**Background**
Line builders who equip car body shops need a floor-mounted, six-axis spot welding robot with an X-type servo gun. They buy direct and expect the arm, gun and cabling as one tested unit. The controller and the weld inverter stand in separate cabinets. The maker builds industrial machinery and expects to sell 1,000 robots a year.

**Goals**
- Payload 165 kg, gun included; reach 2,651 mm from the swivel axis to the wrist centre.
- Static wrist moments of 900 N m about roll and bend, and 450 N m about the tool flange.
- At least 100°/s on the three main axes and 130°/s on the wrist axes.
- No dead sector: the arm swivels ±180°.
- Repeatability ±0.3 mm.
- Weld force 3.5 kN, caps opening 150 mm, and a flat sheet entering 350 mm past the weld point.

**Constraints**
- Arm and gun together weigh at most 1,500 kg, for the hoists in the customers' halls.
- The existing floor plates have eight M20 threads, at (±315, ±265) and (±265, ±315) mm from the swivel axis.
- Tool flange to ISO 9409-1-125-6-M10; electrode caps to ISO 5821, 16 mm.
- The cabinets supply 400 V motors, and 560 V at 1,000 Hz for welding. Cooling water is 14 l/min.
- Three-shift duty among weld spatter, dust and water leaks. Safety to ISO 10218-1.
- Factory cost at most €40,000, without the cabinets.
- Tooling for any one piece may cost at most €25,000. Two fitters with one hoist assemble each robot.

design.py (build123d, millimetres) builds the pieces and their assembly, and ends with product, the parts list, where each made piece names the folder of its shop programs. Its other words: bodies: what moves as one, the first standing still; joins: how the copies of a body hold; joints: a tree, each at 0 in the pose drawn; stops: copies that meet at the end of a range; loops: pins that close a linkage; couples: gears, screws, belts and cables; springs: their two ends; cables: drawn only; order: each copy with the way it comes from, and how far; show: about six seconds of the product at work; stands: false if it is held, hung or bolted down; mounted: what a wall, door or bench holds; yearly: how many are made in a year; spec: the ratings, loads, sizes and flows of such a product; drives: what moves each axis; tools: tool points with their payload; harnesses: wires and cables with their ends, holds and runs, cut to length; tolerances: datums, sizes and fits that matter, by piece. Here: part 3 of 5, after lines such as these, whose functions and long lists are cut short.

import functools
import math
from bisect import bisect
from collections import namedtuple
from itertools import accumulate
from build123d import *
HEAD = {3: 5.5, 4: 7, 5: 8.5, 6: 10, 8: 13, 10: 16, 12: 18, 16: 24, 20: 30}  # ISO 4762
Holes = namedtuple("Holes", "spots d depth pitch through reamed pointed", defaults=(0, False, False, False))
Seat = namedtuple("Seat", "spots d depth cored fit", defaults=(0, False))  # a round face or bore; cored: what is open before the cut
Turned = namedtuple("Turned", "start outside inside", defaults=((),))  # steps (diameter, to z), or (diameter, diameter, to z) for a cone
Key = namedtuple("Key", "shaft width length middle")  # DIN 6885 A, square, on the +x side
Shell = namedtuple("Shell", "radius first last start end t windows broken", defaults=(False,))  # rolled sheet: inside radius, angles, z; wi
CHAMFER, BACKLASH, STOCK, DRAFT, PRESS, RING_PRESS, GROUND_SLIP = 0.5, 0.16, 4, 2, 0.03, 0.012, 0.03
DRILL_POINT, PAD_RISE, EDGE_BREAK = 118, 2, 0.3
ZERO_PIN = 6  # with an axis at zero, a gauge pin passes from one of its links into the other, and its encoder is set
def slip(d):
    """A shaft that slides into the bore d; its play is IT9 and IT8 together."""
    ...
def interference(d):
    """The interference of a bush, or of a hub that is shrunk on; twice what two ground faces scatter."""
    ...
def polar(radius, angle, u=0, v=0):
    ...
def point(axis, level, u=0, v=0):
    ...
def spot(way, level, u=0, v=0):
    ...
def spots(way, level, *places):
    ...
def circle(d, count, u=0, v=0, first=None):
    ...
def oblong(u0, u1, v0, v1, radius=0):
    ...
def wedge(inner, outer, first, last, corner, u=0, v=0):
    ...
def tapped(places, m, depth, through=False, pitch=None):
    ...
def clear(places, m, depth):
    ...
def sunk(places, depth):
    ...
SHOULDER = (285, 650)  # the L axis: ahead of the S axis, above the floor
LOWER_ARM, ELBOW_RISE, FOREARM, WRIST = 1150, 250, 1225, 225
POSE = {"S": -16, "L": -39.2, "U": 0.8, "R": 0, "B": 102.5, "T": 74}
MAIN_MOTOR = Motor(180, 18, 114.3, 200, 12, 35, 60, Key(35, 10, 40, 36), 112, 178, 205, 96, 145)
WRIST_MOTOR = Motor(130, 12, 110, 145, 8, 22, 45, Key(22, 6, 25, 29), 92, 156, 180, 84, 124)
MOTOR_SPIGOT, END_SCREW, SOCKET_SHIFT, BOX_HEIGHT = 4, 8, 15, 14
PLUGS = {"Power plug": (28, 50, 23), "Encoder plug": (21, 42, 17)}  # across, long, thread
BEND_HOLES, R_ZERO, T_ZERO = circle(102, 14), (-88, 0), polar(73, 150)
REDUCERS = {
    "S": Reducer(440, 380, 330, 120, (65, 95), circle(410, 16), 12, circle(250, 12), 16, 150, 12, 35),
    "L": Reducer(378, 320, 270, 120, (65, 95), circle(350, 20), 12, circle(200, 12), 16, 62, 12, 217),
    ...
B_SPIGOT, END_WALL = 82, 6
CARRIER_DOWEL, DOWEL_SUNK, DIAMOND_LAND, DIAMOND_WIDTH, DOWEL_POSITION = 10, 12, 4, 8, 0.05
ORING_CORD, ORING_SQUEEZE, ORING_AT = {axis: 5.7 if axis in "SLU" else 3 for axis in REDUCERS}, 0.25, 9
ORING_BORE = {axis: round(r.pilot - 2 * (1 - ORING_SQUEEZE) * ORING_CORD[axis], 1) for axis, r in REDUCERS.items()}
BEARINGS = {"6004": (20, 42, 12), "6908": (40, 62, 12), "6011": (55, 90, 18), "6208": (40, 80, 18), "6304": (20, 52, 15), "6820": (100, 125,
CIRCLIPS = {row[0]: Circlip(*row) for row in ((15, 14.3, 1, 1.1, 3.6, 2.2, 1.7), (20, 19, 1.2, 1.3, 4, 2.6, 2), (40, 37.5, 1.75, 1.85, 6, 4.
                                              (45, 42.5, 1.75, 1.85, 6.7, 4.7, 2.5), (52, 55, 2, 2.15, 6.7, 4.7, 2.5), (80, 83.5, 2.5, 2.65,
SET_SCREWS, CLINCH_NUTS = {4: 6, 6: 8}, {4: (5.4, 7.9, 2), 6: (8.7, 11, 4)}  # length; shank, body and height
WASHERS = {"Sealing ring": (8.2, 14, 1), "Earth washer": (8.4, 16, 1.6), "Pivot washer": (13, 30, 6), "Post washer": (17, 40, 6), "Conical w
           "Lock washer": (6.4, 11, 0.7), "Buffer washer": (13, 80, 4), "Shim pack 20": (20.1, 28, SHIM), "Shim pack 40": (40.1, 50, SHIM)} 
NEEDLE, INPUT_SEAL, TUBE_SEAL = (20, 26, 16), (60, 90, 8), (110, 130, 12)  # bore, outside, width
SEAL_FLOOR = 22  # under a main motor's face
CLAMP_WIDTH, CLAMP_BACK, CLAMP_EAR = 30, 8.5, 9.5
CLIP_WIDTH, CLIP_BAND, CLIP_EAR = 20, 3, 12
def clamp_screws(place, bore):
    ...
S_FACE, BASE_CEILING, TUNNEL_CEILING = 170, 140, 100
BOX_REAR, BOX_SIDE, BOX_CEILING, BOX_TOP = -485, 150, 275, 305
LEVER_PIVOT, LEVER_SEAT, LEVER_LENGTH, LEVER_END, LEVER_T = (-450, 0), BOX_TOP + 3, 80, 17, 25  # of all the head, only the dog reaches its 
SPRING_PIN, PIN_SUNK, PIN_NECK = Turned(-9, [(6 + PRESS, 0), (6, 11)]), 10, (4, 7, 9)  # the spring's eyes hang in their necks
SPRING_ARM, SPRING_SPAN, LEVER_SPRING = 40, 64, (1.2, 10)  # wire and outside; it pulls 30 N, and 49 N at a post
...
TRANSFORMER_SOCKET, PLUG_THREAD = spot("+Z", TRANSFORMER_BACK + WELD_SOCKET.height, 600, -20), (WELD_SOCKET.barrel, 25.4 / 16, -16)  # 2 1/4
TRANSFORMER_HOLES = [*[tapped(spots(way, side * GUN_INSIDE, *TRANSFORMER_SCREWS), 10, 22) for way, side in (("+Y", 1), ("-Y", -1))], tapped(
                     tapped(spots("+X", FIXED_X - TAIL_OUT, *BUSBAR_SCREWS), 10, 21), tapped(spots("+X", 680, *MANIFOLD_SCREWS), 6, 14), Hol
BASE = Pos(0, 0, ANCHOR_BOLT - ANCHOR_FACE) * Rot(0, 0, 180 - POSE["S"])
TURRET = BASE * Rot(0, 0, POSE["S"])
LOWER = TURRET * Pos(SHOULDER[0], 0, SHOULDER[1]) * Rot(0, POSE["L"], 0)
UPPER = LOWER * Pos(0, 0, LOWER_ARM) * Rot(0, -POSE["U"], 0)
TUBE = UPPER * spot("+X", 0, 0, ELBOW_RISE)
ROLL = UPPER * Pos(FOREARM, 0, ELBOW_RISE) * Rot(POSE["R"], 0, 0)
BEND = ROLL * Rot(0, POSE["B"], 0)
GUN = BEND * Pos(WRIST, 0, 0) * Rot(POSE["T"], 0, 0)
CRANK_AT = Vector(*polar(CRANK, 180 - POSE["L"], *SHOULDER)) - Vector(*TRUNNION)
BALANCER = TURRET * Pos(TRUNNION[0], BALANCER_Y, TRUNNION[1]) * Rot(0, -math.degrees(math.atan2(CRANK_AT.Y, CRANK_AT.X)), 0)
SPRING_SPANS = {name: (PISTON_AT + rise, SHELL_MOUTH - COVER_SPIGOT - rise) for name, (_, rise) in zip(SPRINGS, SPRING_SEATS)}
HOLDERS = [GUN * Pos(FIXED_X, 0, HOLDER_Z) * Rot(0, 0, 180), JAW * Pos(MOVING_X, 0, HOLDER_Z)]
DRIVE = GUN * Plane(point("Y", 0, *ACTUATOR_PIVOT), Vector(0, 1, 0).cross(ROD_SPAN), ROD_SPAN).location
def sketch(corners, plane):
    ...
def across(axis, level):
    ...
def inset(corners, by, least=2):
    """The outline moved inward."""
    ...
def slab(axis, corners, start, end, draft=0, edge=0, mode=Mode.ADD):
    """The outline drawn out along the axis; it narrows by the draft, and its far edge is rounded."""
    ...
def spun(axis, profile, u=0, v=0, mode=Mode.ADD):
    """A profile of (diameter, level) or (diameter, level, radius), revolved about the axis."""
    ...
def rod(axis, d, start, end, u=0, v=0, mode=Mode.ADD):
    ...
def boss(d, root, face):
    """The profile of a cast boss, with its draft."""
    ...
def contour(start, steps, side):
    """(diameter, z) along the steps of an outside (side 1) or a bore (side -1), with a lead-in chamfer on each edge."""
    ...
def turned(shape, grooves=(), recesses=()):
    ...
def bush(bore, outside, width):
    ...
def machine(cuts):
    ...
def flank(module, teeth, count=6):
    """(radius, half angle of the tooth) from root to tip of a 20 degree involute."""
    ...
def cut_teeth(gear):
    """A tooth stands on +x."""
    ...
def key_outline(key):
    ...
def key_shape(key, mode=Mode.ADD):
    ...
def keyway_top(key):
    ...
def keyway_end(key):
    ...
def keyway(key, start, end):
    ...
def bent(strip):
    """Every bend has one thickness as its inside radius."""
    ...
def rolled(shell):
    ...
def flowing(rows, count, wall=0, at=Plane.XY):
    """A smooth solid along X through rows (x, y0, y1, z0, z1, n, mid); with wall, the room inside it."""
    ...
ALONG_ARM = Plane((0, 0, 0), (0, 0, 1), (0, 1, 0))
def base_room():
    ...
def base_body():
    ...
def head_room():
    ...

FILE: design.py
@functools.cache
def head_body():
    with BuildPart() as pillar:
        loft([sketch([(rear, right, r), (front, right, r), (front, left, r), (left_rear, left, r)], across("Z", level)) for level, right, left, rear, left_rear, front, r in PILLAR_ROWS])
        slab("Y", PILLAR_CORE, 0, PILLAR_ROWS[0][1], mode=Mode.SUBTRACT)
    with BuildPart() as body:
        slab("Y", WEB, WEB_RIGHT + STOCK, WEB_LEFT, edge=10)
        slab("Y", WEB_RECESS, WEB_LEFT, WEB_LEFT - 22, 20, mode=Mode.SUBTRACT)
        slab("Y", WEB_WINDOW, 0, WEB_LEFT + 10, mode=Mode.SUBTRACT)
        add(pillar.part)
        centre, (start, end) = point("Y", 0, *SHOULDER), SADDLE_SPAN
        revolve(sketch(SADDLE, Plane(Pos(centre) * Rot(0, -end, 0))), Axis(centre, (0, 1, 0)), end - start)
        for span in L_DOGS:
            slab("Y", wedge(L_STOP_RADIUS - 27, L_STOP_RADIUS + 24, *span, 2, *SHOULDER), WEB_LEFT - 20, L_DOG_END)
        spun("Y", REDUCER_ROOM, *SHOULDER, Mode.SUBTRACT)
        rod("Y", 290, 0, 130, *SHOULDER, Mode.SUBTRACT)
        spun("Y", SHOULDER_DISH, *SHOULDER)
        for lug in SHOULDER_LUGS:
            slab("Y", lug, WEB_RIGHT + STOCK, WEB_LEFT - 10)
        spun("Y", boss(24, WEB_LEFT, DISH_BOSS.position.Y), DISH_BOSS.position.X, DISH_BOSS.position.Z)
        slab("Z", LIFTING_PAD, TABLE_TOP + 4, 395, DRAFT, 6)  # the stop lever passes under it
        spun("Z", TABLE)
        slab("Z", MOTOR_TOWER, TABLE_TOP - 5, S_MOTOR_FACE - PAD_RISE, DRAFT)
        slab("Z", S_MOTOR_PAD, S_MOTOR_FACE - PAD_RISE, S_MOTOR_FACE + STOCK)
        slab("Z", SWIVEL_DOG, TABLE_UNDER, TABLE_TOP + 10, DRAFT, 4)
        slab("Z", RIM_STEP, TABLE_TOP - 8, TABLE_TOP + 14, DRAFT)
        slab("Z", BRACKET_PAD, TABLE_UNDER, 412, DRAFT, 6)
        spun("Y", TRUNNION_BOSS, *TRUNNION)
        for clip in (post.position for post in CLIP_POSTS):
            spun("Z", boss(24, TABLE_TOP, clip.Z), clip.X, clip.Y)
        for opening in (HATCH, RISER_SLOT):
            slab("Z", opening, TABLE_TOP + 1, TABLE_UNDER - 1, DRAFT, mode=Mode.SUBTRACT)
        spun("Y", SHOULDER_ROOM, *SHOULDER, Mode.SUBTRACT)
        for side in PILLAR_SIDES:
            slab("Y", PILLAR_ROOM, 0, side, edge=16, mode=Mode.SUBTRACT)
    return body.part

@functools.cache
def arm_room():
    with BuildPart() as room:
        add(flowing(ARM_ROWS, 24, ARM_WALL, ALONG_ARM))
        rod("Y", 352, 0, L_FACE - HUB_FLOOR - 22, mode=Mode.SUBTRACT)
        rod("Y", 330, 0, U_FACE - HUB_FLOOR - 10, 0, LOWER_ARM, Mode.SUBTRACT)
        slab("Y", ARM_STOP_BED, 0, ARM_STOP_ROOT - 2, mode=Mode.SUBTRACT)
        slab("Y", BUFFER_BED, 0, ELBOW_HUB[-1][1], mode=Mode.SUBTRACT)
        spun("Y", SHOULDER_CUP)
        spun("Y", ELBOW_CUP, 0, LOWER_ARM)
        for clip, face in zip(ARM_CLIPS, (L_FACE, U_FACE)):
            spun("Y", boss(22, face - HUB_FLOOR, clip.position.Y), clip.position.X, clip.position.Z, Mode.SUBTRACT)
    return room.part


@functools.cache
def arm_body():
    with BuildPart() as body:
        add(flowing(ARM_ROWS, 24, at=ALONG_ARM))
        spun("Y", SHOULDER_HUB)
        spun("Y", ELBOW_HUB, 0, LOWER_ARM)
        slab("Y", CRANK_LUG, ARM_PARTING, LUG_FRONT, DRAFT, 5)
        slab("Y", CRANK_LUG, ARM_PARTING, LUG_BACK, DRAFT, 5)
        spun("Y", CRANK_BOSS, -CRANK, 0)
        for clamp in ARM_CLAMPS:
            slab("Y", oblong(-46, 46, clamp.position.Z - 22, clamp.position.Z + 22, 10), ARM_PARTING - 10, clamp.position.Y - STOCK, DRAFT)
        for x, z, face, d in ARM_BOSSES:
            spun("Y", boss(d, face - 30, face), x, z)
        slab("Y", ARM_GUSSET, -130, -62, 2 * DRAFT, 4)
        slab("Y", ARM_STOP, ARM_STOP_ROOT, ARM_STOP_END, DRAFT, 3)
        spun("Y", boss(18, U_FACE - 10, U_ZERO_FACE), 0, LOWER_ARM + U_ZERO)
        slab("Y", oblong(100, ELBOW_STOP_FACE, ELBOW_STOP[1] - 38, ELBOW_STOP[1] + 38, 4), ELBOW_STOP[0] - 27, ELBOW_STOP[0] + 27)
    return body.part


@functools.cache
def casing_room():
    with BuildPart() as room:
        spun("X", WHEEL_ROOM, 0, ELBOW_RISE)
        slab("X", SUMP, 186, 285)
        for end in POCKET_ENDS:
            slab("X", GEARBOX_POCKET, sum(POCKET_ENDS) / 2, end, edge=8)
        for axis in "RB":
            spun("X", PINION_ROOM, *WRIST_MOTORS[axis])
    return room.part


@functools.cache
def casing_body():
    with BuildPart() as gearbox:
        add(flowing(GEARBOX_ROWS, 7))
        for rib in GEARBOX_RIBS:
            slab("Z", rib, RIB_TOP - 24, RIB_TOP, DRAFT, 3)
        slab("X", GEARBOX_RELIEF, WRIST_MOTOR_FACE - 2 * STOCK, WRIST_MOTOR_FACE + PAD_RISE, mode=Mode.SUBTRACT)
        slab("X", T_MOTOR_PAD, WRIST_MOTOR_FACE + PAD_RISE, WRIST_MOTOR_FACE - STOCK)
    with BuildPart() as body:
        slab("Y", HOOD, HOOD_RIGHT, HOOD_LEFT, edge=9)
        slab("Y", CASING_NECK, HOOD_RIGHT, NECK_LEFT)
        slab("Y", HOOD_POCKET, -92, HOOD_LEFT - 14, mode=Mode.SUBTRACT)
        for place in HOOD_BOSSES:
            spun("X", boss(*HOOD_BOSS), *place)
        spun("Y", boss(24, -140, CASING_CLIP.position.Y), CASING_CLIP.position.X, CASING_CLIP.position.Z)
        slab("Y", BUFFER_WEB, DOG_ROOT, BUFFER_WEB_FACE, DRAFT)
        for place in (DOG_AT, BUFFER_AT):
            rod("Y", 66, HOOD_RIGHT, -86, *place)
            spun("Y", boss(DOG_BOSS, DOG_ROOT, DOG_FACE - STOCK), *place)
            spun("Y", boss(DOG - 3 * STOCK, DOG_FACE - STOCK, DOG_FACE + DOG_SOCKET), *place, Mode.SUBTRACT)
        add(gearbox.part)
        spun("Y", ELBOW_DISH)
        spun("Y", boss(*RIM_BOSS), *RIM_BOSS_AT)
        spun("Y", ELBOW_ROOM, mode=Mode.SUBTRACT)
    return body.part


@functools.cache
def forearm_body():
    with BuildPart() as body:
        spun("Z", FOREARM_BODY)
    return body.part


@functools.cache
def wrist_base_body():
    with BuildPart() as body:
        spun("X", WRIST_NECK)
        spun("Y", KNUCKLE_BODY)
        for side in (-1, 1):
            slab("Z", RAIL_BOSS, 0, side * 24, DRAFT)
            slab("Z", ZERO_LUG, 0, side * 10, DRAFT)
        spun("Z", boss(18, 45, R_GREASE.position.Z), R_GREASE.position.X)
    return body.part


@functools.cache
def wrist_base_room():
    with BuildPart() as room:
        spun("X", NECK_ROOM)
        spun("Y", KNUCKLE_ROOM)
    return room.part


@functools.cache
def wrist_body():
    with BuildPart() as body:
        spun("X", SNOUT)
        slab("Y", RIGHT_CHEEK, -30, B_CASE - STOCK, DRAFT)
        slab("Y", LEFT_CHEEK, 30, CHEEK_LEFT + STOCK, DRAFT)
        slab("Y", CHEEK_LUG, CHEEK_IN + 6, CHEEK_LEFT - 10, DRAFT)
        slab("Y", THROAT, -CHEEK_IN, CHEEK_IN, mode=Mode.SUBTRACT)
        spun("Y", boss(*IDLER_BOSS), IDLER, 0)
    return body.part


@functools.cache
def shell_body():
    with BuildPart() as body:
        slab("X", SHELL_RIB, -12, 12)
        slab("Y", SHELL_RIB_TAPER, 0, SHELL_BOSS, mode=Mode.INTERSECT)
        spun("Y", SHELL_BOSSES)
        mirror(about=Plane.XZ)
        spun("X", SHELL)
    return body.part


@functools.cache
def shell_room():
    with BuildPart() as room:
        spun("X", SHELL_ROOM)
        for side in (1, -1):
            spun("Y", [(d, side * y, *r) for d, y, *r in SHELL_BOSSES], mode=Mode.SUBTRACT)
    return room.part


@functools.cache
def bracket_body():
    with BuildPart() as body:
        slab("Y", BRACKET, STOCK, -BRACKET_T, DRAFT, 6)
        spun("Y", boss(108, -BRACKET_T + 2, -BRACKET_BOSS - STOCK), *TRUNNION)
        spun("Y", boss(36, -BRACKET_BOSS - STOCK, STOCK + 2), *TRUNNION, Mode.SUBTRACT)
    return body.part


@functools.cache
def holder_body():
    with BuildPart() as body:
        slab("Y", HOLDER_EAR, 0, 24, DRAFT, 4)
        slab("Y", HOLDER_TAIL, 0, TAIL_SIDE + HOLDER_STOCK, DRAFT)
        mirror(about=Plane.XZ)
        spun("Z", HOLDER_BARREL)
    return body.part


# ---------------------------------------------------------------- Made pieces
def make_base():
    return machined(base_body(), base_room(), BASE_TOOLING + BASE_CUTS + BASE_JIG)


def make_turning_head():
    return machined(head_body(), head_room(), HEAD_TOOLING + HEAD_PAD_CUT + HEAD_CUTS + HEAD_JIG)


def make_balancer_bracket():
    return machined(bracket_body(), None, BRACKET_TOOLING + BRACKET_CUTS + BRACKET_JIG)


def machined(body, room, cuts):
    with BuildPart() as part:
        add(body)
        if room:
            add(room, mode=Mode.SUBTRACT)
        machine(cuts)
    return part.part


def make_lower_arm():
    return machined(arm_body(), arm_room(), ARM_TOOLING + ARM_CUTS + ARM_JIG)


def make_elbow_casing():
    return machined(casing_body(), casing_room(), CASING_TOOLING + CASING_PAD_CUT + CASING_CUTS + CASING_JIG)


def make_balancer_shell():
    return machined(shell_body(), shell_room(), SHELL_TOOLING + SHELL_CUTS)


def make_wrist_base():
    with BuildPart() as part:
        add(machined(wrist_base_body(), wrist_base_room(), WRIST_BASE_CUTS))
        spun("X", oblong(*ROLL_BOLT_FACE), mode=Mode.SUBTRACT)
        rod("X", *NECK_GROOVE, mode=Mode.SUBTRACT)
    return part.part


def make_wrist_body():
    with BuildPart() as part:
        add(machined(wrist_body(), None, WRIST_BODY_TOOLING + WRIST_BODY_CUTS + WRIST_BODY_JIG))
        for recess in (CROSS_SEAT_GROOVE, BEVEL_ROOM):
            rod("Y", *recess, IDLER, 0, Mode.SUBTRACT)
    return part.part


def make_forearm():
    with BuildPart() as part:
        add(forearm_body())
        spun("Z", FOREARM_ROOM, mode=Mode.SUBTRACT)
        spun("Z", oblong(slip(FOREARM_PILOT), 2 * SLEEVE_RADIUS + 2, 290, CASING_FRONT), mode=Mode.SUBTRACT)
        spun("Z", oblong(*FLANGE_SEAT), mode=Mode.SUBTRACT)
        machine(FOREARM_CUTS + FOREARM_JIG)
        rod("Z", *FOREARM_GROOVE, mode=Mode.SUBTRACT)
    return part.part


@functools.cache
def make_arm_holder():
    width, start, end, corner = HOLDER_CHANNEL
    with BuildPart() as part:
        add(holder_body())
        slab("X", oblong(-width / 2, width / 2, start, end, corner), TAIL_OUT, -60, mode=Mode.SUBTRACT)
        machine(HOLDER_CUTS)
        slab("Y", oblong(-70, HOLDER_SLIT_END, -5, 120), -HOLDER_SLIT / 2, HOLDER_SLIT / 2, mode=Mode.SUBTRACT)
    return part.part


def round_piece(shape, cuts=(), keyseats=(), grooves=(), recesses=()):
    with BuildPart() as part:
        turned(shape, grooves, recesses)
        if cuts:
            machine(cuts)
        for key in keyseats:
            key_shape(key, Mode.SUBTRACT)
    return part.part


def gear_piece(shape, teeth, key=None, cuts=(), grooves=(), recesses=(), blind=False):
    with BuildPart() as part:
        turned(shape, grooves, recesses)
        if teeth:
            cut_teeth(teeth)
        if blind:  # a blind keyway is milled, and has a round back
            slab("Z", oblong(0, keyway_top(key) + key.width / 2, -key.width / 2, key.width / 2, key.width / 2), shape.start, keyway_end(key), mode=Mode.SUBTRACT)
        elif key:
            keyway(key, shape.start, shape.inside[-1][-1])
        if cuts:
            machine(cuts)
    return part.part


def flat_piece(axis, outline, start, end, cuts, windows=()):
    with BuildPart() as part:
        slab(axis, outline, start, end)
        for window in windows:
            slab(axis, window, start, end, mode=Mode.SUBTRACT)
        machine(cuts)
    return part.part


def sheet_piece(shape, cuts):
    with BuildPart() as part:
        (rolled if isinstance(shape, Shell) else bent)(shape)
        if isinstance(shape, Shell) and shape.broken:
            chamfer([edge for face in part.faces().filter_by(GeomType.CYLINDER) for edge in face.edges()], EDGE_BREAK)
        machine(cuts)
    return part.part


def make_cable_tube():
    return round_piece(CABLE_TUBE, CABLE_TUBE_CUTS, grooves=[TUBE_GROOVE])


def make_left_drum():
    return sheet_piece(DRUMS["left"], DRUM_CUTS["left"])


def make_right_drum():
    return sheet_piece(DRUMS["right"], DRUM_CUTS["right"])


def make_seam_strip():
    return sheet_piece(SEAM_STRIP, SEAM_STRIP_CUTS)


def make_connector_plate():
    return flat_piece("X", CONNECTOR_PLATE, -PLATE_T, 0, CONNECTOR_PLATE_CUTS, CONNECTOR_WINDOWS)


def make_weld_plate():
    return flat_piece("X", WELD_PLATE, -PLATE_T, 0, WELD_PLATE_CUTS)


def make_stop_lever():
    return flat_piece("Z", STOP_LEVER, 0, LEVER_T, STOP_LEVER_CUTS)


def make_encoder_board():
    return flat_piece("Z", oblong(-BOARD[0] / 2, BOARD[0] / 2, -BOARD[1] / 2, BOARD[1] / 2), 0, BOARD[2], BOARD_CUTS)


def make_table_cover():
    with BuildPart() as part:
        slab("Z", TABLE_COVER, 0, PLATE_T)
        chamfer(part.edges().filter_by(Plane.XY), EDGE_BREAK)
        machine(TABLE_COVER_CUTS)
    return part.part


def make_s_wheel():
    return gear_piece(S_WHEEL, S_WHEEL_TEETH, cuts=S_WHEEL_CUTS)


def make_s_pinion():
    return gear_piece(S_PINION, S_PINION_TEETH, MAIN_MOTOR.key, grooves=[S_PINION_RUNOUT], blind=True)


def make_balancer_cover():
    return round_piece(BALANCER_COVER, BALANCER_COVER_CUTS)


def make_guide_tube():
    return round_piece(GUIDE_TUBE)


def make_drawbar():
    return round_piece(DRAWBAR, DRAWBAR_CUTS)


def make_piston():
    return round_piece(PISTON)


def make_outer_spring():
    return make_spring("Outer spring")


def make_middle_spring():
    return make_spring("Middle spring")


def make_inner_spring():
    return make_spring("Inner spring")


def make_rod_eye():
    return flat_piece("Y", ROD_EYE, -EYE_WIDTH / 2, EYE_WIDTH / 2, [*ROD_EYE_CUTS, ROD_EYE_LOCK])


def make_crank_pin():
    return round_piece(CRANK_PIN, CRANK_PIN_CUTS, grooves=[CRANK_GROOVE])


def make_trunnion_pin():
    return round_piece(TRUNNION_PIN, TRUNNION_PIN_CUTS + TRUNNION_PIN_JIG)


def make_elbow_dog():
    return round_piece(ELBOW_DOG, ELBOW_DOG_CUTS)

def make_elbow_buffer():
    bore, outside, length = BUFFER
    with BuildPart() as part:
        spun("Z", oblong(bore, outside, 0, length))
    return part.part


def make_outrigger():
    return flat_piece("Y", OUTRIGGER, OUTRIGGER_FACE, OUTRIGGER_FACE + OUTRIGGER_T, OUTRIGGER_CUTS)


def make_left_sleeve():
    return sheet_piece(SLEEVES["left"], SLEEVE_CUTS["left"])


def make_right_sleeve():
    return sheet_piece(SLEEVES["right"], SLEEVE_CUTS["right"])


def make_sleeve_band():
    return sheet_piece(SLEEVE_BAND, SLEEVE_BAND_CUTS)


def make_sleeve_lug():
    return flat_piece("Z", SLEEVE_LUG, -LUG_T / 2, LUG_T / 2, SLEEVE_LUG_CUTS)


def make_r_shaft():
    with BuildPart() as part:
        add(round_piece(R_SHAFT, keyseats=SHAFT_KEYS["R"], grooves=[R_RUNOUT]))
        cut_teeth(R_SPLINE)
    return part.part


def make_b_shaft():
    return round_piece(B_SHAFT, [STEADY_LOCK], SHAFT_KEYS["B"], B_SHAFT_GROOVES)


def make_t_shaft():
    return round_piece(T_SHAFT, keyseats=SHAFT_KEYS["T"], grooves=T_SHAFT_GROOVES)


def make_r_wheel():
    return gear_piece(R_WHEEL, WHEEL_TEETH, SHAFT_KEYS["R"][0])


def make_b_wheel():
    return gear_piece(B_WHEEL, WHEEL_TEETH, SHAFT_KEYS["B"][0], recesses=[B_WHEEL_GROOVE])


def make_r_pinion():
    return gear_piece(PINIONS["R"], PINION_TEETH["R"], WRIST_MOTOR.key, blind=True)


def make_b_pinion():
    return gear_piece(PINIONS["B"], PINION_TEETH["B"], WRIST_MOTOR.key, blind=True)


def make_cable_rail():
    return flat_piece("Y", RAIL, 0, RAIL_T, RAIL_CUTS)


def make_gear_cover():
    return flat_piece("Y", GEAR_COVER, 0, GEAR_COVER_T, GEAR_COVER_CUTS)


def make_b_cover():
    return round_piece(B_COVER, B_COVER_CUTS)


def make_stub_axle():
    return round_piece(STUB_AXLE, STUB_AXLE_CUTS, recesses=[CROSS_SEAT_GROOVE])


def make_cross_shaft():
    return round_piece(CROSS_SHAFT, keyseats=CROSS_KEYS, grooves=[CROSS_SHAFT_GROOVE])


def make_cross_gear():
    return gear_piece(CROSS_GEAR, CROSS_TEETH, CROSS_KEYS[1])


def make_tool_flange():
    return round_piece(TOOL_FLANGE, TOOL_FLANGE_TOOLING + TOOL_FLANGE_CUTS)


def make_shield():
    return flat_piece("Y", SHIELD, 0, SHIELD_T, SHIELD_CUTS)


def make_stirrup():
    return sheet_piece(STIRRUP, STIRRUP_CUTS)


def make_spacer_flange():
    return round_piece(SPACER_FLANGE, SPACER_TOOLING + SPACER_CUTS)


def make_spacer_post():
    return round_piece(SPACER_POST, SPACER_POST_CUTS)


def make_gun_cap():
    return flat_piece("X", GUN_CAP, POST_END, POST_END + GUN_CAP_T, GUN_CAP_CUTS)


def make_side_plate():
    return flat_piece("Y", SIDE_PLATE, 0, SIDE_T, SIDE_PLATE_CUTS)


def make_spatter_guard():
    return flat_piece("Z", GUARD, 0, PLATE_T, GUARD_CUTS)


def make_rocker():
    return flat_piece("Y", ROCKER, -ROCKER_T / 2, ROCKER_T / 2, ROCKER_CUTS)


def make_pivot_pin():
    return round_piece(PIVOT_PIN, PIVOT_PIN_CUTS)


def make_pivot_bush():
    return round_piece(PIVOT_BUSH)


def make_moving_arm():
    return round_piece(MOVING_ARM, MOVING_ARM_CUTS + MOVING_ARM_JIG)


def make_long_shank():
    return round_piece(SHANKS["Long shank"], SHANK_FLATS["Long shank"])


def make_short_shank():
    return round_piece(SHANKS["Short shank"], SHANK_FLATS["Short shank"])


def make_water_elbow():
    return round_piece(WATER_ELBOW, WATER_ELBOW_CUTS)


def make_insulating_plate():
    return flat_piece("X", INSULATOR, 0, INSULATOR_T, INSULATOR_CUTS)


def make_insulating_pad():
    return flat_piece("X", INSULATING_PAD, PAD_FACE, TAIL_OUT, [PAD_HOLES])


def make_pressure_plate():
    return flat_piece("X", PRESSURE_PLATE, PRESSURE_FACE, PAD_FACE, [PRESSURE_HOLES])


def make_water_head():
    return round_piece(WATER_HEAD, WATER_HEAD_CUTS)


def make_busbar():
    return flat_piece("X", BUSBAR, 0, BUSBAR_T, BUSBAR_CUTS)


def make_manifold():
    return flat_piece("X", MANIFOLD, 0, MANIFOLD_T, MANIFOLD_CUTS)


def make_weld_box():
    with BuildPart() as part:
        bent(WELD_BOX)
        slab("Z", WELD_BOX_TRIM, 0, BOX_TOP, mode=Mode.SUBTRACT)
        slab("Y", WELD_BOX_NOTCH, 0, 2 * BOX_SIDE, mode=Mode.SUBTRACT)
        machine(WELD_BOX_CUTS)
    return part.part


def make_arm_block():
    return flat_piece("Y", ARM_BLOCK, -GUN_INSIDE, GUN_INSIDE, ARM_BLOCK_CUTS)


def swept_tube(d, bore, tail, leg, bend):
    """Along -z from the tail to the throat, then bent to +x."""
    with BuildLine(Plane.XZ) as path:
        FilletPolyline((0, tail), (0, -ARM_REACH), (leg, -ARM_REACH), radius=bend)
    with BuildSketch(Plane.XY.offset(tail)) as ring:
        Circle(d / 2)
        Circle(bore / 2, mode=Mode.SUBTRACT)
    sweep(ring.sketch, path.wire())


def make_fixed_arm():
    with BuildPart() as part:
        swept_tube(GUN_ARM, WATERWAY, ARM_TAIL, ARM_LEG, ARM_BEND)
        machine(FIXED_ARM_CUTS)
    return part.part


def make_spring(name):
    (wire, outside, *_), (start, end) = SPRINGS[name], SPRING_SPANS[name]
    with BuildPart() as part:
        spun("Z", oblong(outside - 2 * wire, outside, 0, end - start))
    return part.part


# ---------------------------------------------------------------- Bought pieces
def octagon(across_flats, corner):
    half = across_flats / 2
    return [polar(math.hypot(half, half - corner), 90 * k + side * math.degrees(math.atan2(half - corner, half))) for k in range(4) for side in (-1, 1)]


def hexagon(across_flats):
    return circle(across_flats / math.cos(math.pi / 6), 6)


def motor_sockets(motor):
    return {name: spot("+X", motor.square / 2 + BOX_HEIGHT, side * SOCKET_SHIFT, side * SOCKET_SHIFT - motor.box) for name, side in zip(PLUGS, (1, -1))}


def terminal_box(motor):
    slab("X", oblong(-31, 31, -motor.box - 31, -motor.box + 31, 6), motor.square / 2 - 14, motor.square / 2 + BOX_HEIGHT)
    for name, socket in motor_sockets(motor).items():
        with Locations(socket):
            Cylinder(PLUGS[name][2] / 2, 8, align=(Align.CENTER, Align.CENTER, Align.MIN))


def screw_heads(seats, m):
    """The sunk heads of a bought unit's own screws."""
    with Locations(*seats):
        Cylinder(HEAD[m] / 2 + 1, 2 * m, mode=Mode.SUBTRACT)
    with Locations(*sunk(seats, m)):
        add(make_screw(m, m))


@functools.cache
def make_stator(motor):
    with BuildPart() as part:
        slab("Z", octagon(motor.square - 6, 0.27 * motor.square), -motor.flange, -motor.stator)
        with Locations((0, 0, -(motor.flange + motor.stator) / 2)), PolarLocations(motor.square / 2 - 3, 4), GridLocations(1, motor.square / 12, 1, 5):
            Box(6, 5, motor.stator - motor.flange - 16, mode=Mode.SUBTRACT)
        slab("Z", oblong(-motor.square / 2, motor.square / 2, -motor.square / 2, motor.square / 2, motor.square / 9), 0, -motor.flange)
        rod("Z", slip(motor.pilot), 0, MOTOR_SPIGOT)
        rod("Z", motor.shaft + 0.1, -motor.stator, MOTOR_SPIGOT, mode=Mode.SUBTRACT)
        rod("Z", motor.square / 2 + 1, -motor.stator, -motor.flange, mode=Mode.SUBTRACT)
        machine([clear(spots("+Z", 0, *circle(motor.pcd, 4)), motor.screw, motor.flange)])
    return part.part


@functools.cache
def make_rotor(motor):
    with BuildPart() as part:
        turned(Turned(-motor.brake + 1, [(motor.shaft, -motor.stator + 0.2), (motor.square / 2, -motor.flange - 0.2), (motor.shaft, motor.reach)]))
        key_shape(motor.key)
        machine([tapped(spots("+Z", motor.reach), END_SCREW, 18)])
    return part.part


@functools.cache
def make_brake(motor):
    with BuildPart() as part:
        spun("Z", [(motor.shaft + 0.1, -motor.stator), (motor.square - 8, -motor.stator), (motor.square - 12, -motor.brake, 10), (motor.shaft + 0.1, -motor.brake)])
        screw_heads(spots("-Z", -motor.brake, *circle(0.78 * motor.square, 4)), 5)
        terminal_box(motor)
    return part.part


@functools.cache
def make_encoder(motor):
    with BuildPart() as part:
        spun("Z", [(0, -motor.brake), (motor.cap + 4, -motor.brake), (motor.cap, -motor.encoder, 6), (0, -motor.encoder)])
        screw_heads(spots("-Z", -motor.encoder, *circle(motor.cap - 22, 4, first=0)), 3)
    return part.part


@functools.cache
def make_plug(name):
    """An angled plug; its cable leaves along +x."""
    d, length, thread = PLUGS[name]
    with BuildPart() as part:
        spun("Z", [(thread, 0), (d, 0), (d, d + 12, 5), (0, d + 12), (0, 9), (thread, 9)])
        spun("X", [(0, 0), (d - 5, 0), (d - 5, length - 10), (d - 10, length), (0, length)], 0, d / 2 + 9)
    return part.part


def carrier_top(axis):
    """The cases of S and B turn, and carry their inputs in an end wall."""
    return REDUCERS[axis].height - (END_WALL if axis in "SB" else 0.1)


def carrier_outline(axis, play):
    r = REDUCERS[axis]
    core = min(r.face, r.pilot - 30) + play
    return [(core, r.lip + 1), (core, r.flange[0]), (core + 10, r.flange[0] - play), (core + 10, r.flange[1] + play), (core, r.flange[1]), (core, carrier_top(axis) + play)]


def make_reducer_case(axis):
    r = REDUCERS[axis]
    groove = r.flange[0] - ORING_AT if axis == "B" else r.flange[1] + ORING_AT
    wall = [(r.bore, r.height), (r.bore, carrier_top(axis) + 0.1)] if axis in "SB" else []
    windows = [Holes(spots("+Z", r.height, *BEND_HOLES), 16, END_WALL)] if axis == "B" else []
    zero = Holes([spot("-Z", r.flange[0], *at) for at in r.zero], ZERO_PIN, 10)
    with BuildPart() as part:
        spun("Z", contour(r.lip + 1, [(slip(r.pilot), r.flange[0]), (r.d, r.flange[1]), (slip(r.pilot), r.height)], 1) + wall + carrier_outline(axis, 0.1)[::-1])
        spun("Z", oblong(ORING_BORE[axis], r.pilot, groove - 0.65 * ORING_CORD[axis], groove + 0.65 * ORING_CORD[axis]), mode=Mode.SUBTRACT)
        machine([clear(spots("+Z", r.flange[1], *r.case_bolts), r.case_m, r.flange[1] - r.flange[0]), zero, *windows])
    return part.part


def carrier_holes(axis):
    """B's carrier is screwed on through its body; the others are tapped."""
    r = REDUCERS[axis]
    if axis == "B":
        return [Seat(spots("+Z", carrier_top(axis), *r.out_bolts), 14, 8), clear(spots("+Z", carrier_top(axis) - 8, *r.out_bolts), r.out_m, carrier_top(axis) - 8)]
    return [tapped(spots("-Z", 0, *r.out_bolts), r.out_m, r.out_m + 11)]


def pin_seats(axis):
    """Of a carrier's dowel and its diamond pin; x runs from the one to the other."""
    dowel, diamond = (Vector(*at) for at in REDUCERS[axis].dowels)
    return [Plane(at, diamond - dowel, (0, 0, -1)).location for at in (dowel, diamond)]


def make_reducer_carrier(axis):
    r = REDUCERS[axis]
    with BuildPart() as part:
        spun("Z", [(r.bore, 0), *contour(0, [(slip(r.face), r.lip)], 1)[:-1], (carrier_outline(axis, 0)[0][0], r.lip), *carrier_outline(axis, 0)[1:], (r.bore, carrier_top(axis))])
        if axis in "RT":  # the seat of the input's bearing
            rod("Z", r.bore + 6, r.height - 20.1, r.height - 9.9, mode=Mode.SUBTRACT)
        if axis == "B":
            spun("Z", oblong(60, slip(B_SPIGOT), -5, 0))
        machine([*carrier_holes(axis), Holes([spot("-Z", 0, *at) for at in r.dowels], CARRIER_DOWEL, DOWEL_SUNK)])
    return part.part


def make_input_shaft(shape, key):
    with BuildPart() as part:
        turned(shape)
        key_shape(key)
    return part.part


def make_r_input():
    """One space of its spline lies on +x."""
    side = [(r, a + math.degrees(SPLINE_PLAY / 2 / r)) for r, a in flank(R_SPLINE.module, R_SPLINE.teeth, 3)]
    flanks = [[polar(r, 360 * k / R_SPLINE.teeth + way * a) for r, a in side[::-way]] for k in range(R_SPLINE.teeth) for way in (-1, 1)]
    with BuildPart() as part:
        turned(R_INPUT)
        with BuildSketch(Plane.XY.offset(R_INPUT.start)):
            with BuildLine():
                for points, following in zip(flanks, flanks[1:] + flanks[:1]):
                    ThreePointArc(*points)
                    Line(points[-1], following[0])
            make_face()
        extrude(amount=R_SPLINE.end + 1 - R_INPUT.start, dir=(0, 0, 1), mode=Mode.SUBTRACT)
    return part.part


def make_coupling():
    return gear_piece(COUPLING, None, WRIST_MOTOR.key, [COUPLING_LOCK], BELLOWS)


def make_o_ring(bore, cord):
    """At its free size, on the groove's floor; the face opposite squeezes it."""
    with BuildPart() as part:
        Torus((bore + cord) / 2, cord / 2)
    return part.part


@functools.cache
def make_bevel(gear):
    """Straight teeth on a 45 degree cone; one of them stands on +x."""
    pitch, lean = gear.module * gear.teeth / 2, math.sqrt(0.5)
    toe = 1 - gear.face * lean / pitch
    side = flank(gear.module, gear.teeth / lean, 5)
    side = [(side[0][0] - 0.5, side[0][1]), *side]
    heel = [Vector(x * lean, y, 2 * pitch - x * lean) for r, a in side + [(r, -a) for r, a in side[::-1]] for x, y in [polar(r, a)]]
    root = (2 * side[1][0] * lean, 2 * pitch - side[1][0] * lean)
    tooth = Solid.make_loft([Wire.make_polygon([p * share for p in heel]) for share in (toe + 0.005, 0.995)], ruled=True)
    with BuildPart() as part:
        spun("Z", [(gear.key.shaft, root[1] * toe + gear.dish), (root[0] * toe, root[1] * toe), root, (gear.hub, root[1] + (root[0] - gear.hub) / 2), (gear.hub, gear.back), (gear.key.shaft, gear.back)])
        with PolarLocations(0, gear.teeth):
            add(tooth)
        keyway(gear.key, 0, gear.back)
        machine([BEVEL_LOCKS[gear]])
    return part.part


@functools.cache
def make_ring(name, outer):
    bore, outside, width = BEARINGS[name]
    land, groove = (bore + share * (outside - bore) for share in (0.35, 0.75))
    play = 0.1 if outer else 0
    with BuildPart() as part:
        turned(bush(land + play, outside, width) if outer else bush(bore - RING_PRESS, land, width))
        spun("Z", oblong(land, groove + play, (width / 2 - play) / 2, (1.5 * width + play) / 2), mode=Mode.SUBTRACT if outer else Mode.ADD)
    return part.part


@functools.cache
def make_bush(size):
    bore, outside, width = size
    return round_piece(bush(bore, outside + interference(outside), width))


def make_trunnion_bush():
    """A ring groove takes the grease to four grooves along the bore, which lie beside the loaded line."""
    with BuildPart() as part:
        turned(TRUNNION_BUSH, recesses=[BUSH_GROOVE])
        for place in circle(BUSH_GROOVE[0] - 4, 4):
            rod("Z", 3.8, TRUNNION_BUSH.start + 4, TRUNNION_BUSH.inside[-1][-1], *place, Mode.SUBTRACT)
    return part.part


@functools.cache
def make_washer(name):
    bore, outside, t = WASHERS[name]
    with BuildPart() as part:
        spun("Z", oblong(bore, outside, 0, t))
    return part.part


@functools.cache
def make_dowel(d, length):
    return round_piece(Turned(0, [(0.8 * d, d, 0.1 * d), (d, length - 0.1 * d), (d, 0.8 * d, length)]))


@functools.cache
def make_diamond_pin():
    """Its head is relieved along x."""
    d, head, length = CARRIER_DOWEL, slip(CARRIER_DOWEL), 2 * DOWEL_SUNK
    land = math.sqrt(head ** 2 - DIAMOND_LAND ** 2) / 2
    relief = [(DIAMOND_WIDTH / 2, 0), (DIAMOND_LAND / 2, land), (d, d), (d, -d), (DIAMOND_LAND / 2, -land)]
    with BuildPart() as part:
        turned(Turned(0, [(0.8 * d, d, 0.1 * d), (d, DOWEL_SUNK), (head, length - 0.1 * d), (head, 0.8 * d, length)]))
        for side in (-1, 1):
            slab("Z", [(side * x, y) for x, y in relief], DOWEL_SUNK, length, mode=Mode.SUBTRACT)
    return part.part


@functools.cache
def make_set_screw(m):
    with BuildPart() as part:
        turned(Turned(-SET_SCREWS[m], [(m, 0)]))
        slab("Z", circle(0.58 * m, 6), -0.55 * m, 0, mode=Mode.SUBTRACT)
    return part.part


def make_socket_screw(shape, key):
    top = shape.outside[-1][-1]
    with BuildPart() as part:
        turned(shape)
        slab("Z", hexagon(key), top - 0.8 * key, top, mode=Mode.SUBTRACT)
    return part.part


@functools.cache
def make_nut(m, flats, height):
    with BuildPart() as part:
        slab("Z", hexagon(flats), 0, height)
        rod("Z", m, 0, height, mode=Mode.SUBTRACT)
    return part.part


@functools.cache
def make_clinch_nut(m):
    shank, body, height = CLINCH_NUTS[m]
    with BuildPart() as part:
        spun("Z", [(m, -0.9), (shank, -0.9), (shank, 0), (body, 0), (body, height), (m, height)])
    return part.part


@functools.cache
def make_seal(size):
    bore, outside, width = size
    with BuildPart() as part:
        spun("Z", [(bore + 3, 0), (outside, 0), (outside, width), (outside - 4, width), (outside - 4, 2), (bore + 6, 2), (bore + 5, width - 1), (bore - 0.6, width - 1), (bore - 0.6, width - 2)])
    return part.part


@functools.cache
def make_screw(m, length):
    with BuildPart() as part:
        turned(Turned(-length, [(m, 0), (HEAD[m], HEAD[m], 0.9 * m), (HEAD[m], 0.88 * HEAD[m], m)]))
        slab("Z", circle(0.95 * m, 6), 0.45 * m, m, mode=Mode.SUBTRACT)
    return part.part


@functools.cache
def make_clamp(bore):
    with BuildPart() as part:
        slab("X", oblong(-bore / 2 - 2 * CLAMP_EAR, bore / 2 + 2 * CLAMP_EAR, 0, bore + 2 * CLAMP_BACK, 3), -CLAMP_WIDTH / 2, CLAMP_WIDTH / 2)
        rod("X", bore, -CLAMP_WIDTH, CLAMP_WIDTH, 0, bore / 2 + CLAMP_BACK, Mode.SUBTRACT)
        machine([clear(clamp_screws(Pos(0, 0, bore + 2 * CLAMP_BACK), bore), 6, bore + 2 * CLAMP_BACK)])
    return part.part

@functools.cache
def make_clip(bore):
    with BuildPart() as part:
        slab("X", oblong(-8, bore / 2 + CLIP_EAR, 0, CLIP_BAND), -CLIP_WIDTH / 2, CLIP_WIDTH / 2)
        rod("X", bore + 2 * CLIP_BAND - 1, -CLIP_WIDTH / 2, CLIP_WIDTH / 2, bore / 2 + CLIP_EAR, bore / 2 + CLIP_BAND + 0.5)
        rod("X", bore, -CLIP_WIDTH, CLIP_WIDTH, bore / 2 + CLIP_EAR, bore / 2 + CLIP_BAND + 0.5, Mode.SUBTRACT)
        machine([clear(spots("+Z", CLIP_BAND), 6, CLIP_BAND)])
    return part.part


@functools.cache
def make_nipple():
    with BuildPart() as part:
        turned(Turned(-5.5, [(10, 4), (7, 4.5, 9), (6.5, 12)]))
        slab("Z", circle(12.7, 6), 0, 4)
    return part.part


@functools.cache
def make_screw_plug(m=10):
    with BuildPart() as part:
        turned(Turned(-8, [(m, 0), (m + 4, 3)]))
        slab("Z", circle(5.8, 6), -2, 3, mode=Mode.SUBTRACT)
    return part.part


def make_fitting(shape, flats):
    with BuildPart() as part:
        add(make_nut(shape.outside[-1][0] - 2, flats, 7))
        turned(shape)
    return part.part


def make_bent_tube():
    with BuildPart() as part:
        swept_tube(FEED_TUBE, FEED_BORE, FEED_TAIL, FEED_TIP, ARM_BEND)
    return part.part


def make_straight_tube(socket, length):
    """It stands this far out of its socket."""
    with BuildPart() as part:
        spun("Z", oblong(FEED_BORE, FEED_TUBE, -socket.depth, length))
    return part.part


@functools.cache
def make_cap():
    with BuildPart() as part:
        spun("Z", [(CAP_MOUTH, 0), (16, 0), (16, CAP_LENGTH, 5.5), (0, CAP_LENGTH), (0, CAP_SOCKET), (CAP_MOUTH - CAP_TAPER * CAP_SOCKET, CAP_SOCKET)])
    return part.part


@functools.cache
def make_socket(name):
    pitch = SOCKETS[name][0]
    with BuildPart() as part:
        slab("Z", socket_outline(pitch, SOCKET_FLANGE), 0, SOCKET_T)
        slab("Z", socket_outline(pitch, SOCKET_HOOD), SOCKET_T, SOCKET_HEIGHT)
        slab("Z", socket_outline(pitch, SOCKET_WINDOW), SOCKET_HEIGHT, SOCKET_HEIGHT / 2, mode=Mode.SUBTRACT)
        slab("Z", inset(socket_outline(pitch, SOCKET_WINDOW), 1), 0, -SOCKET_INSERT)
        machine([clear(spots("+Z", SOCKET_T, *socket_screws(pitch)), 4, SOCKET_T)])
    return part.part


@functools.cache
def make_round_socket(socket):
    half = socket.flange / 2
    with BuildPart() as part:
        slab("Z", oblong(-half, half, -half, half, half - socket.pitch / 2), 0, ROUND_SOCKET_T)
        turned(Turned(-socket.depth, [(socket.back, 1), (socket.barrel, socket.height)]))
        machine([Seat(spots("+Z", socket.height), socket.back, socket.height - 6), clear(flange_screws(socket, spot("+Z", ROUND_SOCKET_T)), socket.m, ROUND_SOCKET_T)])
    return part.part


@functools.cache
def make_standoff():
    with BuildPart() as part:
        slab("Z", circle(6.3, 6), 0, STANDOFF)
        rod("Z", 3, -PLATE_T, 0)
        machine(STANDOFF_HOLE)
    return part.part


def make_lever_spring():
    wire, outside = LEVER_SPRING
    eye, radius = outside / 2 - wire - PIN_NECK[0] / 2, (outside - wire) / 2
    with BuildPart() as part:
        spun("Z", oblong(outside - 2 * wire, outside, eye + radius, SPRING_SPAN - eye - radius))
        for end, way in ((eye, 1), (SPRING_SPAN - eye, -1)):
            rod("Z", outside, end + way * (radius - wire / 4), end + way * (radius + wire))
            with Locations(spot("+Y", 0, 0, end)):
                Torus(radius, wire / 2)
    return part.part


def make_stop_pad():
    width, length, t = STOP_PAD
    with BuildPart() as part:
        slab("Z", oblong(-width / 2, width / 2, -length / 2, length / 2, 6), 0, t, edge=4)
        machine([Seat(spots("+Z", t), 15, t - STOP_PLATE), clear(spots("+Z", STOP_PLATE), 8, STOP_PLATE)])
    return part.part


def make_transformer():
    with BuildPart() as part:
        slab("Z", TRANSFORMER, TRANSFORMER_FRONT, TRANSFORMER_BACK, edge=5)
        for top, under in ([SHUNT_TAB.position.X + side * SHUNT_END[1] / 2 for side in (-1, 1)], (FIXED_X - TAIL_OUT - 28, FIXED_X - TAIL_OUT)):
            slab("Z", oblong(top, under, -TERMINAL_SIDE, TERMINAL_SIDE), TRANSFORMER_FRONT + 5, TRANSFORMER_FRONT - 46)
        with Locations(TRANSFORMER_SOCKET):
            Cylinder(WELD_SOCKET.barrel / 2, WELD_SOCKET.height, align=(Align.CENTER, Align.CENTER, Align.MAX))
            with Locations((0, 0, -WELD_SOCKET.height)):
                Box(WELD_SOCKET.flange, WELD_SOCKET.flange, 2 * ROUND_SOCKET_T)
        machine(TRANSFORMER_HOLES)
    return part.part


def make_shunt_end():
    length, width = SHUNT_END
    return flat_piece("Z", oblong(-length / 2, length / 2, -width / 2, width / 2, 2), 0, SHUNT_WIDTH, [clear(spots("+Z", SHUNT_WIDTH, *SHUNT_SCREWS), 10, SHUNT_WIDTH)])


@functools.cache
def make_circlip(d):
    """Sprung into its groove, with its gap at -y; the ring thins towards its lugs."""
    clip = CIRCLIPS[d]
    floor, side = clip.groove / 2, 1 if clip.groove < d else -1
    eyes = [polar(floor + side * clip.lug / 2, k * math.degrees(clip.lug / floor) - 90) for k in (-1, 1)]
    with BuildPart() as part:
        with BuildSketch():
            for radius, off, mode in zip((floor + side * 0.8 * clip.width, floor)[::side], (side * 0.2 * clip.width, 0)[::side], (Mode.ADD, Mode.SUBTRACT)):
                with Locations((0, off)):
                    Circle(radius, mode=mode)
            with Locations(eyes):
                Circle(0.48 * clip.lug)
                Circle(clip.hole / 2, mode=Mode.SUBTRACT)
            Rectangle(clip.lug * 0.7, d, align=(Align.CENTER, Align.MAX), mode=Mode.SUBTRACT)
        extrude(amount=clip.t)
    return part.part


def make_actuator():
    a = ACTUATOR
    with BuildPart() as part:
        slab("Z", octagon(a.square, 14), 45, -a.stator)
        spun("Z", [(0, -a.stator), (a.square - 4, -a.stator), (a.square - 4, -a.brake, 6), (a.cap, -a.brake), (a.cap, -a.encoder, 6), (0, -a.encoder)])
        rod("Y", 44, -GUN_INSIDE + 0.2, GUN_INSIDE - 0.2)
        rod("Y", slip(ACTUATOR_BUSH[0]), -GUN_INSIDE - SIDE_T, GUN_INSIDE + SIDE_T)
        terminal_box(a)
        spun("Z", [(0, 45), (a.shaft + 0.1, 45), (a.shaft + 0.1, -20), (50, -20), (50, -100), (0, -100)], mode=Mode.SUBTRACT)
    return part.part


def make_actuator_rod():
    """Its origin lies on the pin."""
    with BuildPart() as part:
        slab("Y", oblong(-20, 20, -66, 20, 14), -45, 40)
        slab("Y", oblong(-21, 21, -53, 21), -ROCKER_T / 2 - 1, ROCKER_T / 2 + 1, mode=Mode.SUBTRACT)
        turned(Turned(-205, [(48, -192), (ACTUATOR.shaft, -60)]))
        machine(CLEVIS_HOLES)
    return part.part


@functools.cache
def make_key(width, length):
    with BuildPart() as part:
        slab("Z", key_outline(Key(0, width, length, 0)), 0, width)
    return part.part


# ---------------------------------------------------------------- Where the units, clips and screws stand
MOTORS = {  # z runs along the shaft, and x to the terminal box
    "S": TURRET * spot("-Z", S_MOTOR_FACE, *S_MOTOR) * Rot(0, 0, -90), "L": TURRET * spot("-Y", L_MOTOR_FACE, *SHOULDER) * Rot(0, 0, -90), "U": UPPER * spot("-Y", U_MOTOR_FACE) * Rot(0, 0, -90),
    **{axis: UPPER * spot("+X", WRIST_MOTOR_FACE, *at) * Rot(0, 0, 0 if axis == "T" else 90) for axis, at in WRIST_MOTORS.items()}}
MOTOR_OF = {axis: MAIN_MOTOR if axis in "SLU" else WRIST_MOTOR for axis in MOTORS}
PLUG_TURNS = {"S": 90, "L": 180, "U": 180, "R": -90, "B": -90, "T": -90, "gun": -90}


def meshed(angle, teeth, other_teeth, other_angle=0):
    """How far a gear is turned to mesh with one whose centre sees it at this angle."""
    return angle + 180 + 180 / teeth - (other_angle - angle) * other_teeth / teeth


ROTORS = {**MOTORS, "S": TURRET * Pos(*S_MOTOR, S_MOTOR_FACE) * Rot(0, 0, meshed(90, S_PINION_TEETH.teeth, S_WHEEL_TEETH.teeth)) * Rot(180, 0, 0),
          **{axis: MOTORS[axis] * Rot(0, 0, meshed(angle, PINION_TEETH[axis].teeth, WHEEL_TEETH.teeth) - 90) for axis, angle in MOTOR_ANGLES.items()}}
CASES = {"S": TURRET * spot("+Z", S_FACE), "L": TURRET * spot("+Y", L_FACE, *SHOULDER), "U": UPPER * spot("+Y", U_FACE), "R": TUBE * spot("-Z", R_FACE),
         "B": BEND * spot("-Y", -KNUCKLE), "T": BEND * spot("-X", T_FACE)}
CARRIERS = {"S": BASE * spot("+Z", S_FACE), "L": LOWER * spot("+Y", L_FACE), "U": LOWER * spot("+Y", U_FACE, 0, LOWER_ARM), "R": ROLL * spot("-X", WRIST_ROOT),
            "B": ROLL * spot("-Y", -KNUCKLE), "T": GUN * spot("-X", T_FACE - WRIST)}
CASE_ON = {"S": "head", "L": "head", "U": "upper arm", "R": "upper arm", "B": "wrist body", "T": "wrist body"}
CARRIER_ON = {"S": "base", "L": "lower arm", "U": "lower arm", "R": "wrist base", "B": "wrist base", "T": "gun"}
O_RINGS = {axis: CASES[axis] * Pos(0, 0, r.flange[0] - ORING_AT if axis == "B" else r.flange[1] + ORING_AT) for axis, r in REDUCERS.items()}
IDLER_TURN = meshed(0, CROSS_TEETH.teeth, CROSS_TEETH.teeth, 180 / T_BEVEL.teeth - POSE["B"])
CROSSES = [ROLL * spot("+Y", 0) * Rot(0, 0, 180 / T_BEVEL.teeth), BEND * spot("+Y", 0, IDLER) * Rot(0, 0, IDLER_TURN)]
APEX = TUBE * spot("-Z", FOREARM)
B_DRIVEN = ROLL * spot("-Y", 0) * Rot(0, 0, 180 / B_BEVEL.teeth)
T_DRIVEN = BEND * spot("+X", IDLER) * Rot(0, 0, 180 / T_BEVEL.teeth - IDLER_TURN)
BEARINGS_AT = {  # place, shaft, housing
    "6004": [(TUBE * Pos(0, 0, B_WHEEL_AT), "T shaft", "B wheel")], "6908": [(TUBE * Pos(0, 0, R_WHEEL_AT), "B shaft", "R wheel")],
    "6011": [(TUBE * Pos(0, 0, R_BEARING), "R shaft", "Forearm")], "6208": [(TUBE * Pos(0, 0, B_BEARING), "B shaft", "Wrist base")],
    "6304": [(at * Pos(0, 0, z), f"Cross shaft-{k + 1}", housing) for k, (at, housing) in enumerate(zip(CROSSES, ("Stub axle", "Wrist body"))) for z in CROSS_BEARINGS],
    "6820": [(ROLL * spot("+Y", STUB_BEARING), "Stub axle", "Wrist body")], "6911": [(MOTORS["S"] * Pos(0, 0, S_BEARING), "S pinion", "Turning head")]}
FLANGE = GUN * spot("+X", T_FACE - WRIST)
B_COVER_AT = CASES["B"] * Pos(0, 0, REDUCERS["B"].flange[1])
GUARD_AT = GUN * spot("-Z", BLOCK_FRONT, WELD_PLANE) * Rot(0, 0, -90)
BOARD_PLACE = BASE * spot("+X", BOX_REAR + STANDOFF, *BOARD_AT)
ON_BOX, ON_WELD_BOX, LEVER = BASE * Pos(BOX_REAR, 0, 0), BASE * Pos(WELD_BOX.start, 0, 0), BASE * LEVER_FACE[0]
LEVER_SPRING_AT = LEVER * spot("+X", SPRING_ARM, 0, -sum(PIN_NECK[1:]) / 2)
SOCKETS_AT = {**{name: ON_BOX * at for name, (_, at) in SOCKETS.items()}, **{name: ON_BOX * at for name, at in GUN_SOCKETS.items()}, "Weld socket": ON_WELD_BOX * WELD_SOCKET_AT}
EARTHS = {"plate earth": ON_WELD_BOX * PLATE_EARTH, "socket earth": ON_BOX * CONNECTOR_EARTHS[0], "strap earth": ON_BOX * CONNECTOR_EARTHS[1], "box earth": BASE * BOX_EARTH}
INPUT_SEALS = [*(MOTORS[axis] * Pos(0, 0, SEAL_FLOOR - INPUT_SEAL[2]) for axis in "SLU"), TUBE * Pos(0, 0, R_SEAL)]
ON_SHELL = BALANCER * spot("+X", SHELL_MOUTH)
TRUNNION_PINS = [TURRET * spot("+Y", WEB_LEFT + STOCK, *TRUNNION), TURRET * spot("-Y", BRACKET_FACE - BRACKET_BOSS, *TRUNNION)]
TRUNNION_BUSHES, CRANK_PIN_AT = [BALANCER * spot("+Y", SHELL_BOSS), BALANCER * spot("-Y", -SHELL_BOSS)], LOWER * spot("+Y", LUG_FACE, -CRANK)
ON_BRACKET, ON_RAIL, ON_COVER, ON_MANIFOLD = TURRET * Pos(0, BRACKET_FACE, 0), ROLL * Pos(0, RAIL_FACE, 0), BEND * Pos(0, CHEEK_LEFT, 0), GUN * Pos(680, 0, 0)
SIDE_PLATES = [GUN * Pos(0, -GUN_INSIDE - SIDE_T, 0), GUN * Pos(0, GUN_INSIDE, 0)]
WATER_HEADS = [holder * Pos(0, 0, ARM_TAIL) for holder in HOLDERS]
WATER_ELBOW_AT, LONG_TUBE = HOLDERS[1] * Pos(0, 0, -ARM_REACH), Vector(0, 0, ARM_REACH + FEED_TAIL) - ELBOW_IN.position
SEAM_GAP = 90 - SLEEVES["left"].last  # degrees each side
LUGS_AT = [seam * Rot(0, 0, side * SEAM_GAP) * Rot(90 - 90 * side, 0, 0) for seam in SLEEVE_SEAMS for side in (1, -1)]
LUG_HOLE = (Rot(0, 0, SEAM_GAP) * SLEEVE_LUG_CUTS[0].spots[0]).position


def on(frame, places, lift=0):
    return [frame * place for place in sunk(places, -lift)]


def behind(frame, places, t):
    return [at * Rot(180, 0, 0) for at in on(frame, places, -t)]


PLUGS_AT = {name: {axis: {**MOTORS, "gun": DRIVE}[axis] * motor_sockets(MOTOR_OF.get(axis, ACTUATOR))[name] * Rot(0, 0, turn) for axis, turn in PLUG_TURNS.items()} for name in PLUGS}
SLEEVE_CLIPS = [TUBE * SLEEVE_SCREWS[k] * Pos(0, 0, GUARD_T) for k in (4, 0)]
LOCKS = {  # set screws: body, hub and its hole
    4: [*((body, at, BEVEL_LOCKS[T_BEVEL]) for body, at in zip(("cross shaft", "idler shaft", "T input"), (*CROSSES, T_DRIVEN))), ("B shaft", TUBE, STEADY_LOCK)],
    6: [("B shaft", APEX, BEVEL_LOCKS[B_BEVEL]), ("B input", B_DRIVEN, BEVEL_LOCKS[B_BEVEL]), ("T rotor", ROTORS["T"], COUPLING_LOCK),
        ("drawbar", BALANCER * Pos(CRANK_AT.length, 0, 0), ROD_EYE_LOCK)]}
RINGS = {  # circlips: body, place and the piece with the groove
    20: [(body, at * spot("+Z", CROSS_TEETH.end), f"Cross shaft-{k}") for k, body, at in zip((1, 2), ("cross shaft", "idler shaft"), CROSSES)],
    42: [("B shaft", TUBE * spot("-Z", B_WHEEL_AT), "B wheel-1")], 45: [("lower arm", CRANK_PIN_AT * Pos(0, 0, CRANK_RING), "Crank pin-1")],
    52: [(body, at * spot("+Z", CROSS_GEAR.start), seat) for body, at, seat in zip(("wrist base", "wrist body"), CROSSES, ("Stub axle-1", "Wrist body-1"))],
    80: [("wrist base", TUBE * spot("-Z", B_BEARING), "Wrist base-1")], 90: [("upper arm", TUBE * spot("-Z", R_BEARING), "Forearm-1")]}
for body, shaft, listed in (("B shaft", "B shaft-1", B_SHAFT_RINGS), ("T rotor", "T shaft-1", T_SHAFT_RINGS)):
    for d, face, side in listed:
        RINGS.setdefault(d, []).append((body, TUBE * spot("+Z" if side > 0 else "-Z", face), shaft))
NUTS = {  # clinch nuts, by their sheet: thread, body and places
    **{f"{side.title()} drum": (4, "base", behind(BASE, cuts[1].spots, GUARD_T)) for side, cuts in DRUM_CUTS.items()},
    **{f"{side.title()} sleeve": (4, "upper arm", behind(TUBE, cuts[1].spots, GUARD_T + 0.04)) for side, cuts in SLEEVE_CUTS.items()},
    "Connector plate": (4, "base", behind(ON_BOX, CONNECTOR_PLATE_CUTS[2].spots, PLATE_T)),
    "Weld plate": (4, "base", behind(ON_WELD_BOX, WELD_PLATE_CUTS[0].spots, PLATE_T)), "Stirrup": (6, "wrist body", behind(BEND, STIRRUP_CUTS[3].spots, STIRRUP_T))}
SHUNT_SEATS, ON_BUSBAR = {"jaw": HOLDERS[1] * SHUNT_PAD, "gun": GUN * SHUNT_TAB}, GUN * Pos(FIXED_X - TAIL_OUT, 0, 0)
SPRUNG = {  # the screws that have conical washers: body, length and places
    **{f"{body} holder": (body, 60, on(holder, spots("-X", PRESSURE_FACE, *TAIL_SCREWS))) for body, holder in zip(("gun", "jaw"), HOLDERS)},
    "busbar": ("gun", 30, on(ON_BUSBAR, BUSBAR_CUTS[0].spots)), **{f"{body} shunt": (body, 45, on(seat, spots("+Z", SHUNT_WIDTH, *SHUNT_SCREWS))) for body, seat in SHUNT_SEATS.items()}}
GUN_SIDES = (("far", "-Y", -1), ("near", "+Y", 1))
# Small pieces: the body and the place of each copy
SMALL = {
    "Weld clip": [("base", BASE * LOOP_CLIP), ("head", TURRET * HEAD_CLIPS["loop"]), ("head", ON_BRACKET * BRACKET_CLIPS["weld"]), ("upper arm", UPPER * OUTRIGGER_CLIPS["weld"]),
                  *(("upper arm", at) for at in SLEEVE_CLIPS), ("upper arm", TUBE * FOREARM_CLIP), ("gun", SIDE_PLATES[0] * GUN_CLIP), ("head", TURRET * HEAD_CLIPS["rear"])],
    "Base clip": [("base", BASE * BASE_CLIP)],
    "Arm clip": [("head", TURRET * HEAD_CLIPS["right"]), ("head", ON_BRACKET * BRACKET_CLIPS["motor"]), *(("lower arm", LOWER * at) for at in ARM_CLIPS),
                 ("upper arm", UPPER * OUTRIGGER_CLIPS["motor"]), ("upper arm", UPPER * CASING_CLIP)],
    "Head clip": [("head", TURRET * HEAD_CLIPS["left"])],
    "Weld clamp": [("head", ON_BRACKET * BRACKET_CLAMP), *(("lower arm", LOWER * at) for at in ARM_CLAMPS), *(("wrist base", ON_RAIL * at) for at in RAIL_CLAMPS),
                   ("wrist body", BEND * STIRRUP_CLAMP), ("gun", GUN * GUN_CLAMP)],
    "Grease nipple": [("head", TURRET * S_GREASE[0]), ("head", TURRET * L_GREASE[1]), ("upper arm", UPPER * U_GREASE[1]), ("upper arm", UPPER * GEARBOX_GREASE[1]),
                      ("wrist body", B_COVER_AT * B_COVER_GREASE[0]), ("wrist body", ON_COVER * GEAR_COVER_GREASE[0]), ("wrist base", ROLL * R_GREASE),
                      *(("head", pin * TRUNNION_GREASE) for pin in TRUNNION_PINS)],
    "Grease plug": [("head", TURRET * S_GREASE[1]), ("head", TURRET * L_GREASE[0]), ("upper arm", UPPER * U_GREASE[0]), ("upper arm", UPPER * GEARBOX_GREASE[0]),
                    ("wrist body", B_COVER_AT * B_COVER_GREASE[1]), ("wrist body", ON_COVER * GEAR_COVER_GREASE[1]), ("upper arm", TUBE * R_DRAIN), ("gun", FLANGE * T_DRAIN)],
    "Supply fitting": [("gun", at) for at in on(ON_MANIFOLD, MANIFOLD_INLETS)],
    "Water union": [("base", at) for at in on(ON_WELD_BOX, UNIONS)], "Union nut": [("base", at) for at in behind(ON_WELD_BOX, UNIONS, PLATE_T)],
    "Hose fitting": [*(("gun", at) for at in on(ON_MANIFOLD, MANIFOLD_FRONT + MANIFOLD_UNDER)),
                     *((body, head * WATER_HEAD_CUTS[k].spots[0]) for body, head in zip(("gun", "jaw"), WATER_HEADS) for k in (0, 2))],
    **{f"Set screw M{m}": [(body, on(at, hole.spots, SET_SCREWS[m] + 1 - hole.depth)[0]) for body, at, hole in locks] for m, locks in LOCKS.items()},
    **{f"Circlip {d}": [ring[:2] for ring in listed] for d, listed in RINGS.items()},
    **{f"Clinch nut M{m}": [(body, at) for size, body, seats in NUTS.values() if size == m for at in seats] for m in CLINCH_NUTS},
    "Sealing ring": [(f"{axis} rotor", ROTORS[axis] * Pos(0, 0, MAIN_MOTOR.reach + 15)) for axis in "LU"], "Earth washer": [("base", BASE * EARTH_SCREW)],
    "Lock washer": [("base", at) for at in EARTHS.values()],
    "Dust ring": [("balancer", at) for at in sunk(TRUNNION_BUSHES, (BALANCER_Y + SHELL_BOSS - WEB_RIGHT) / 2)],
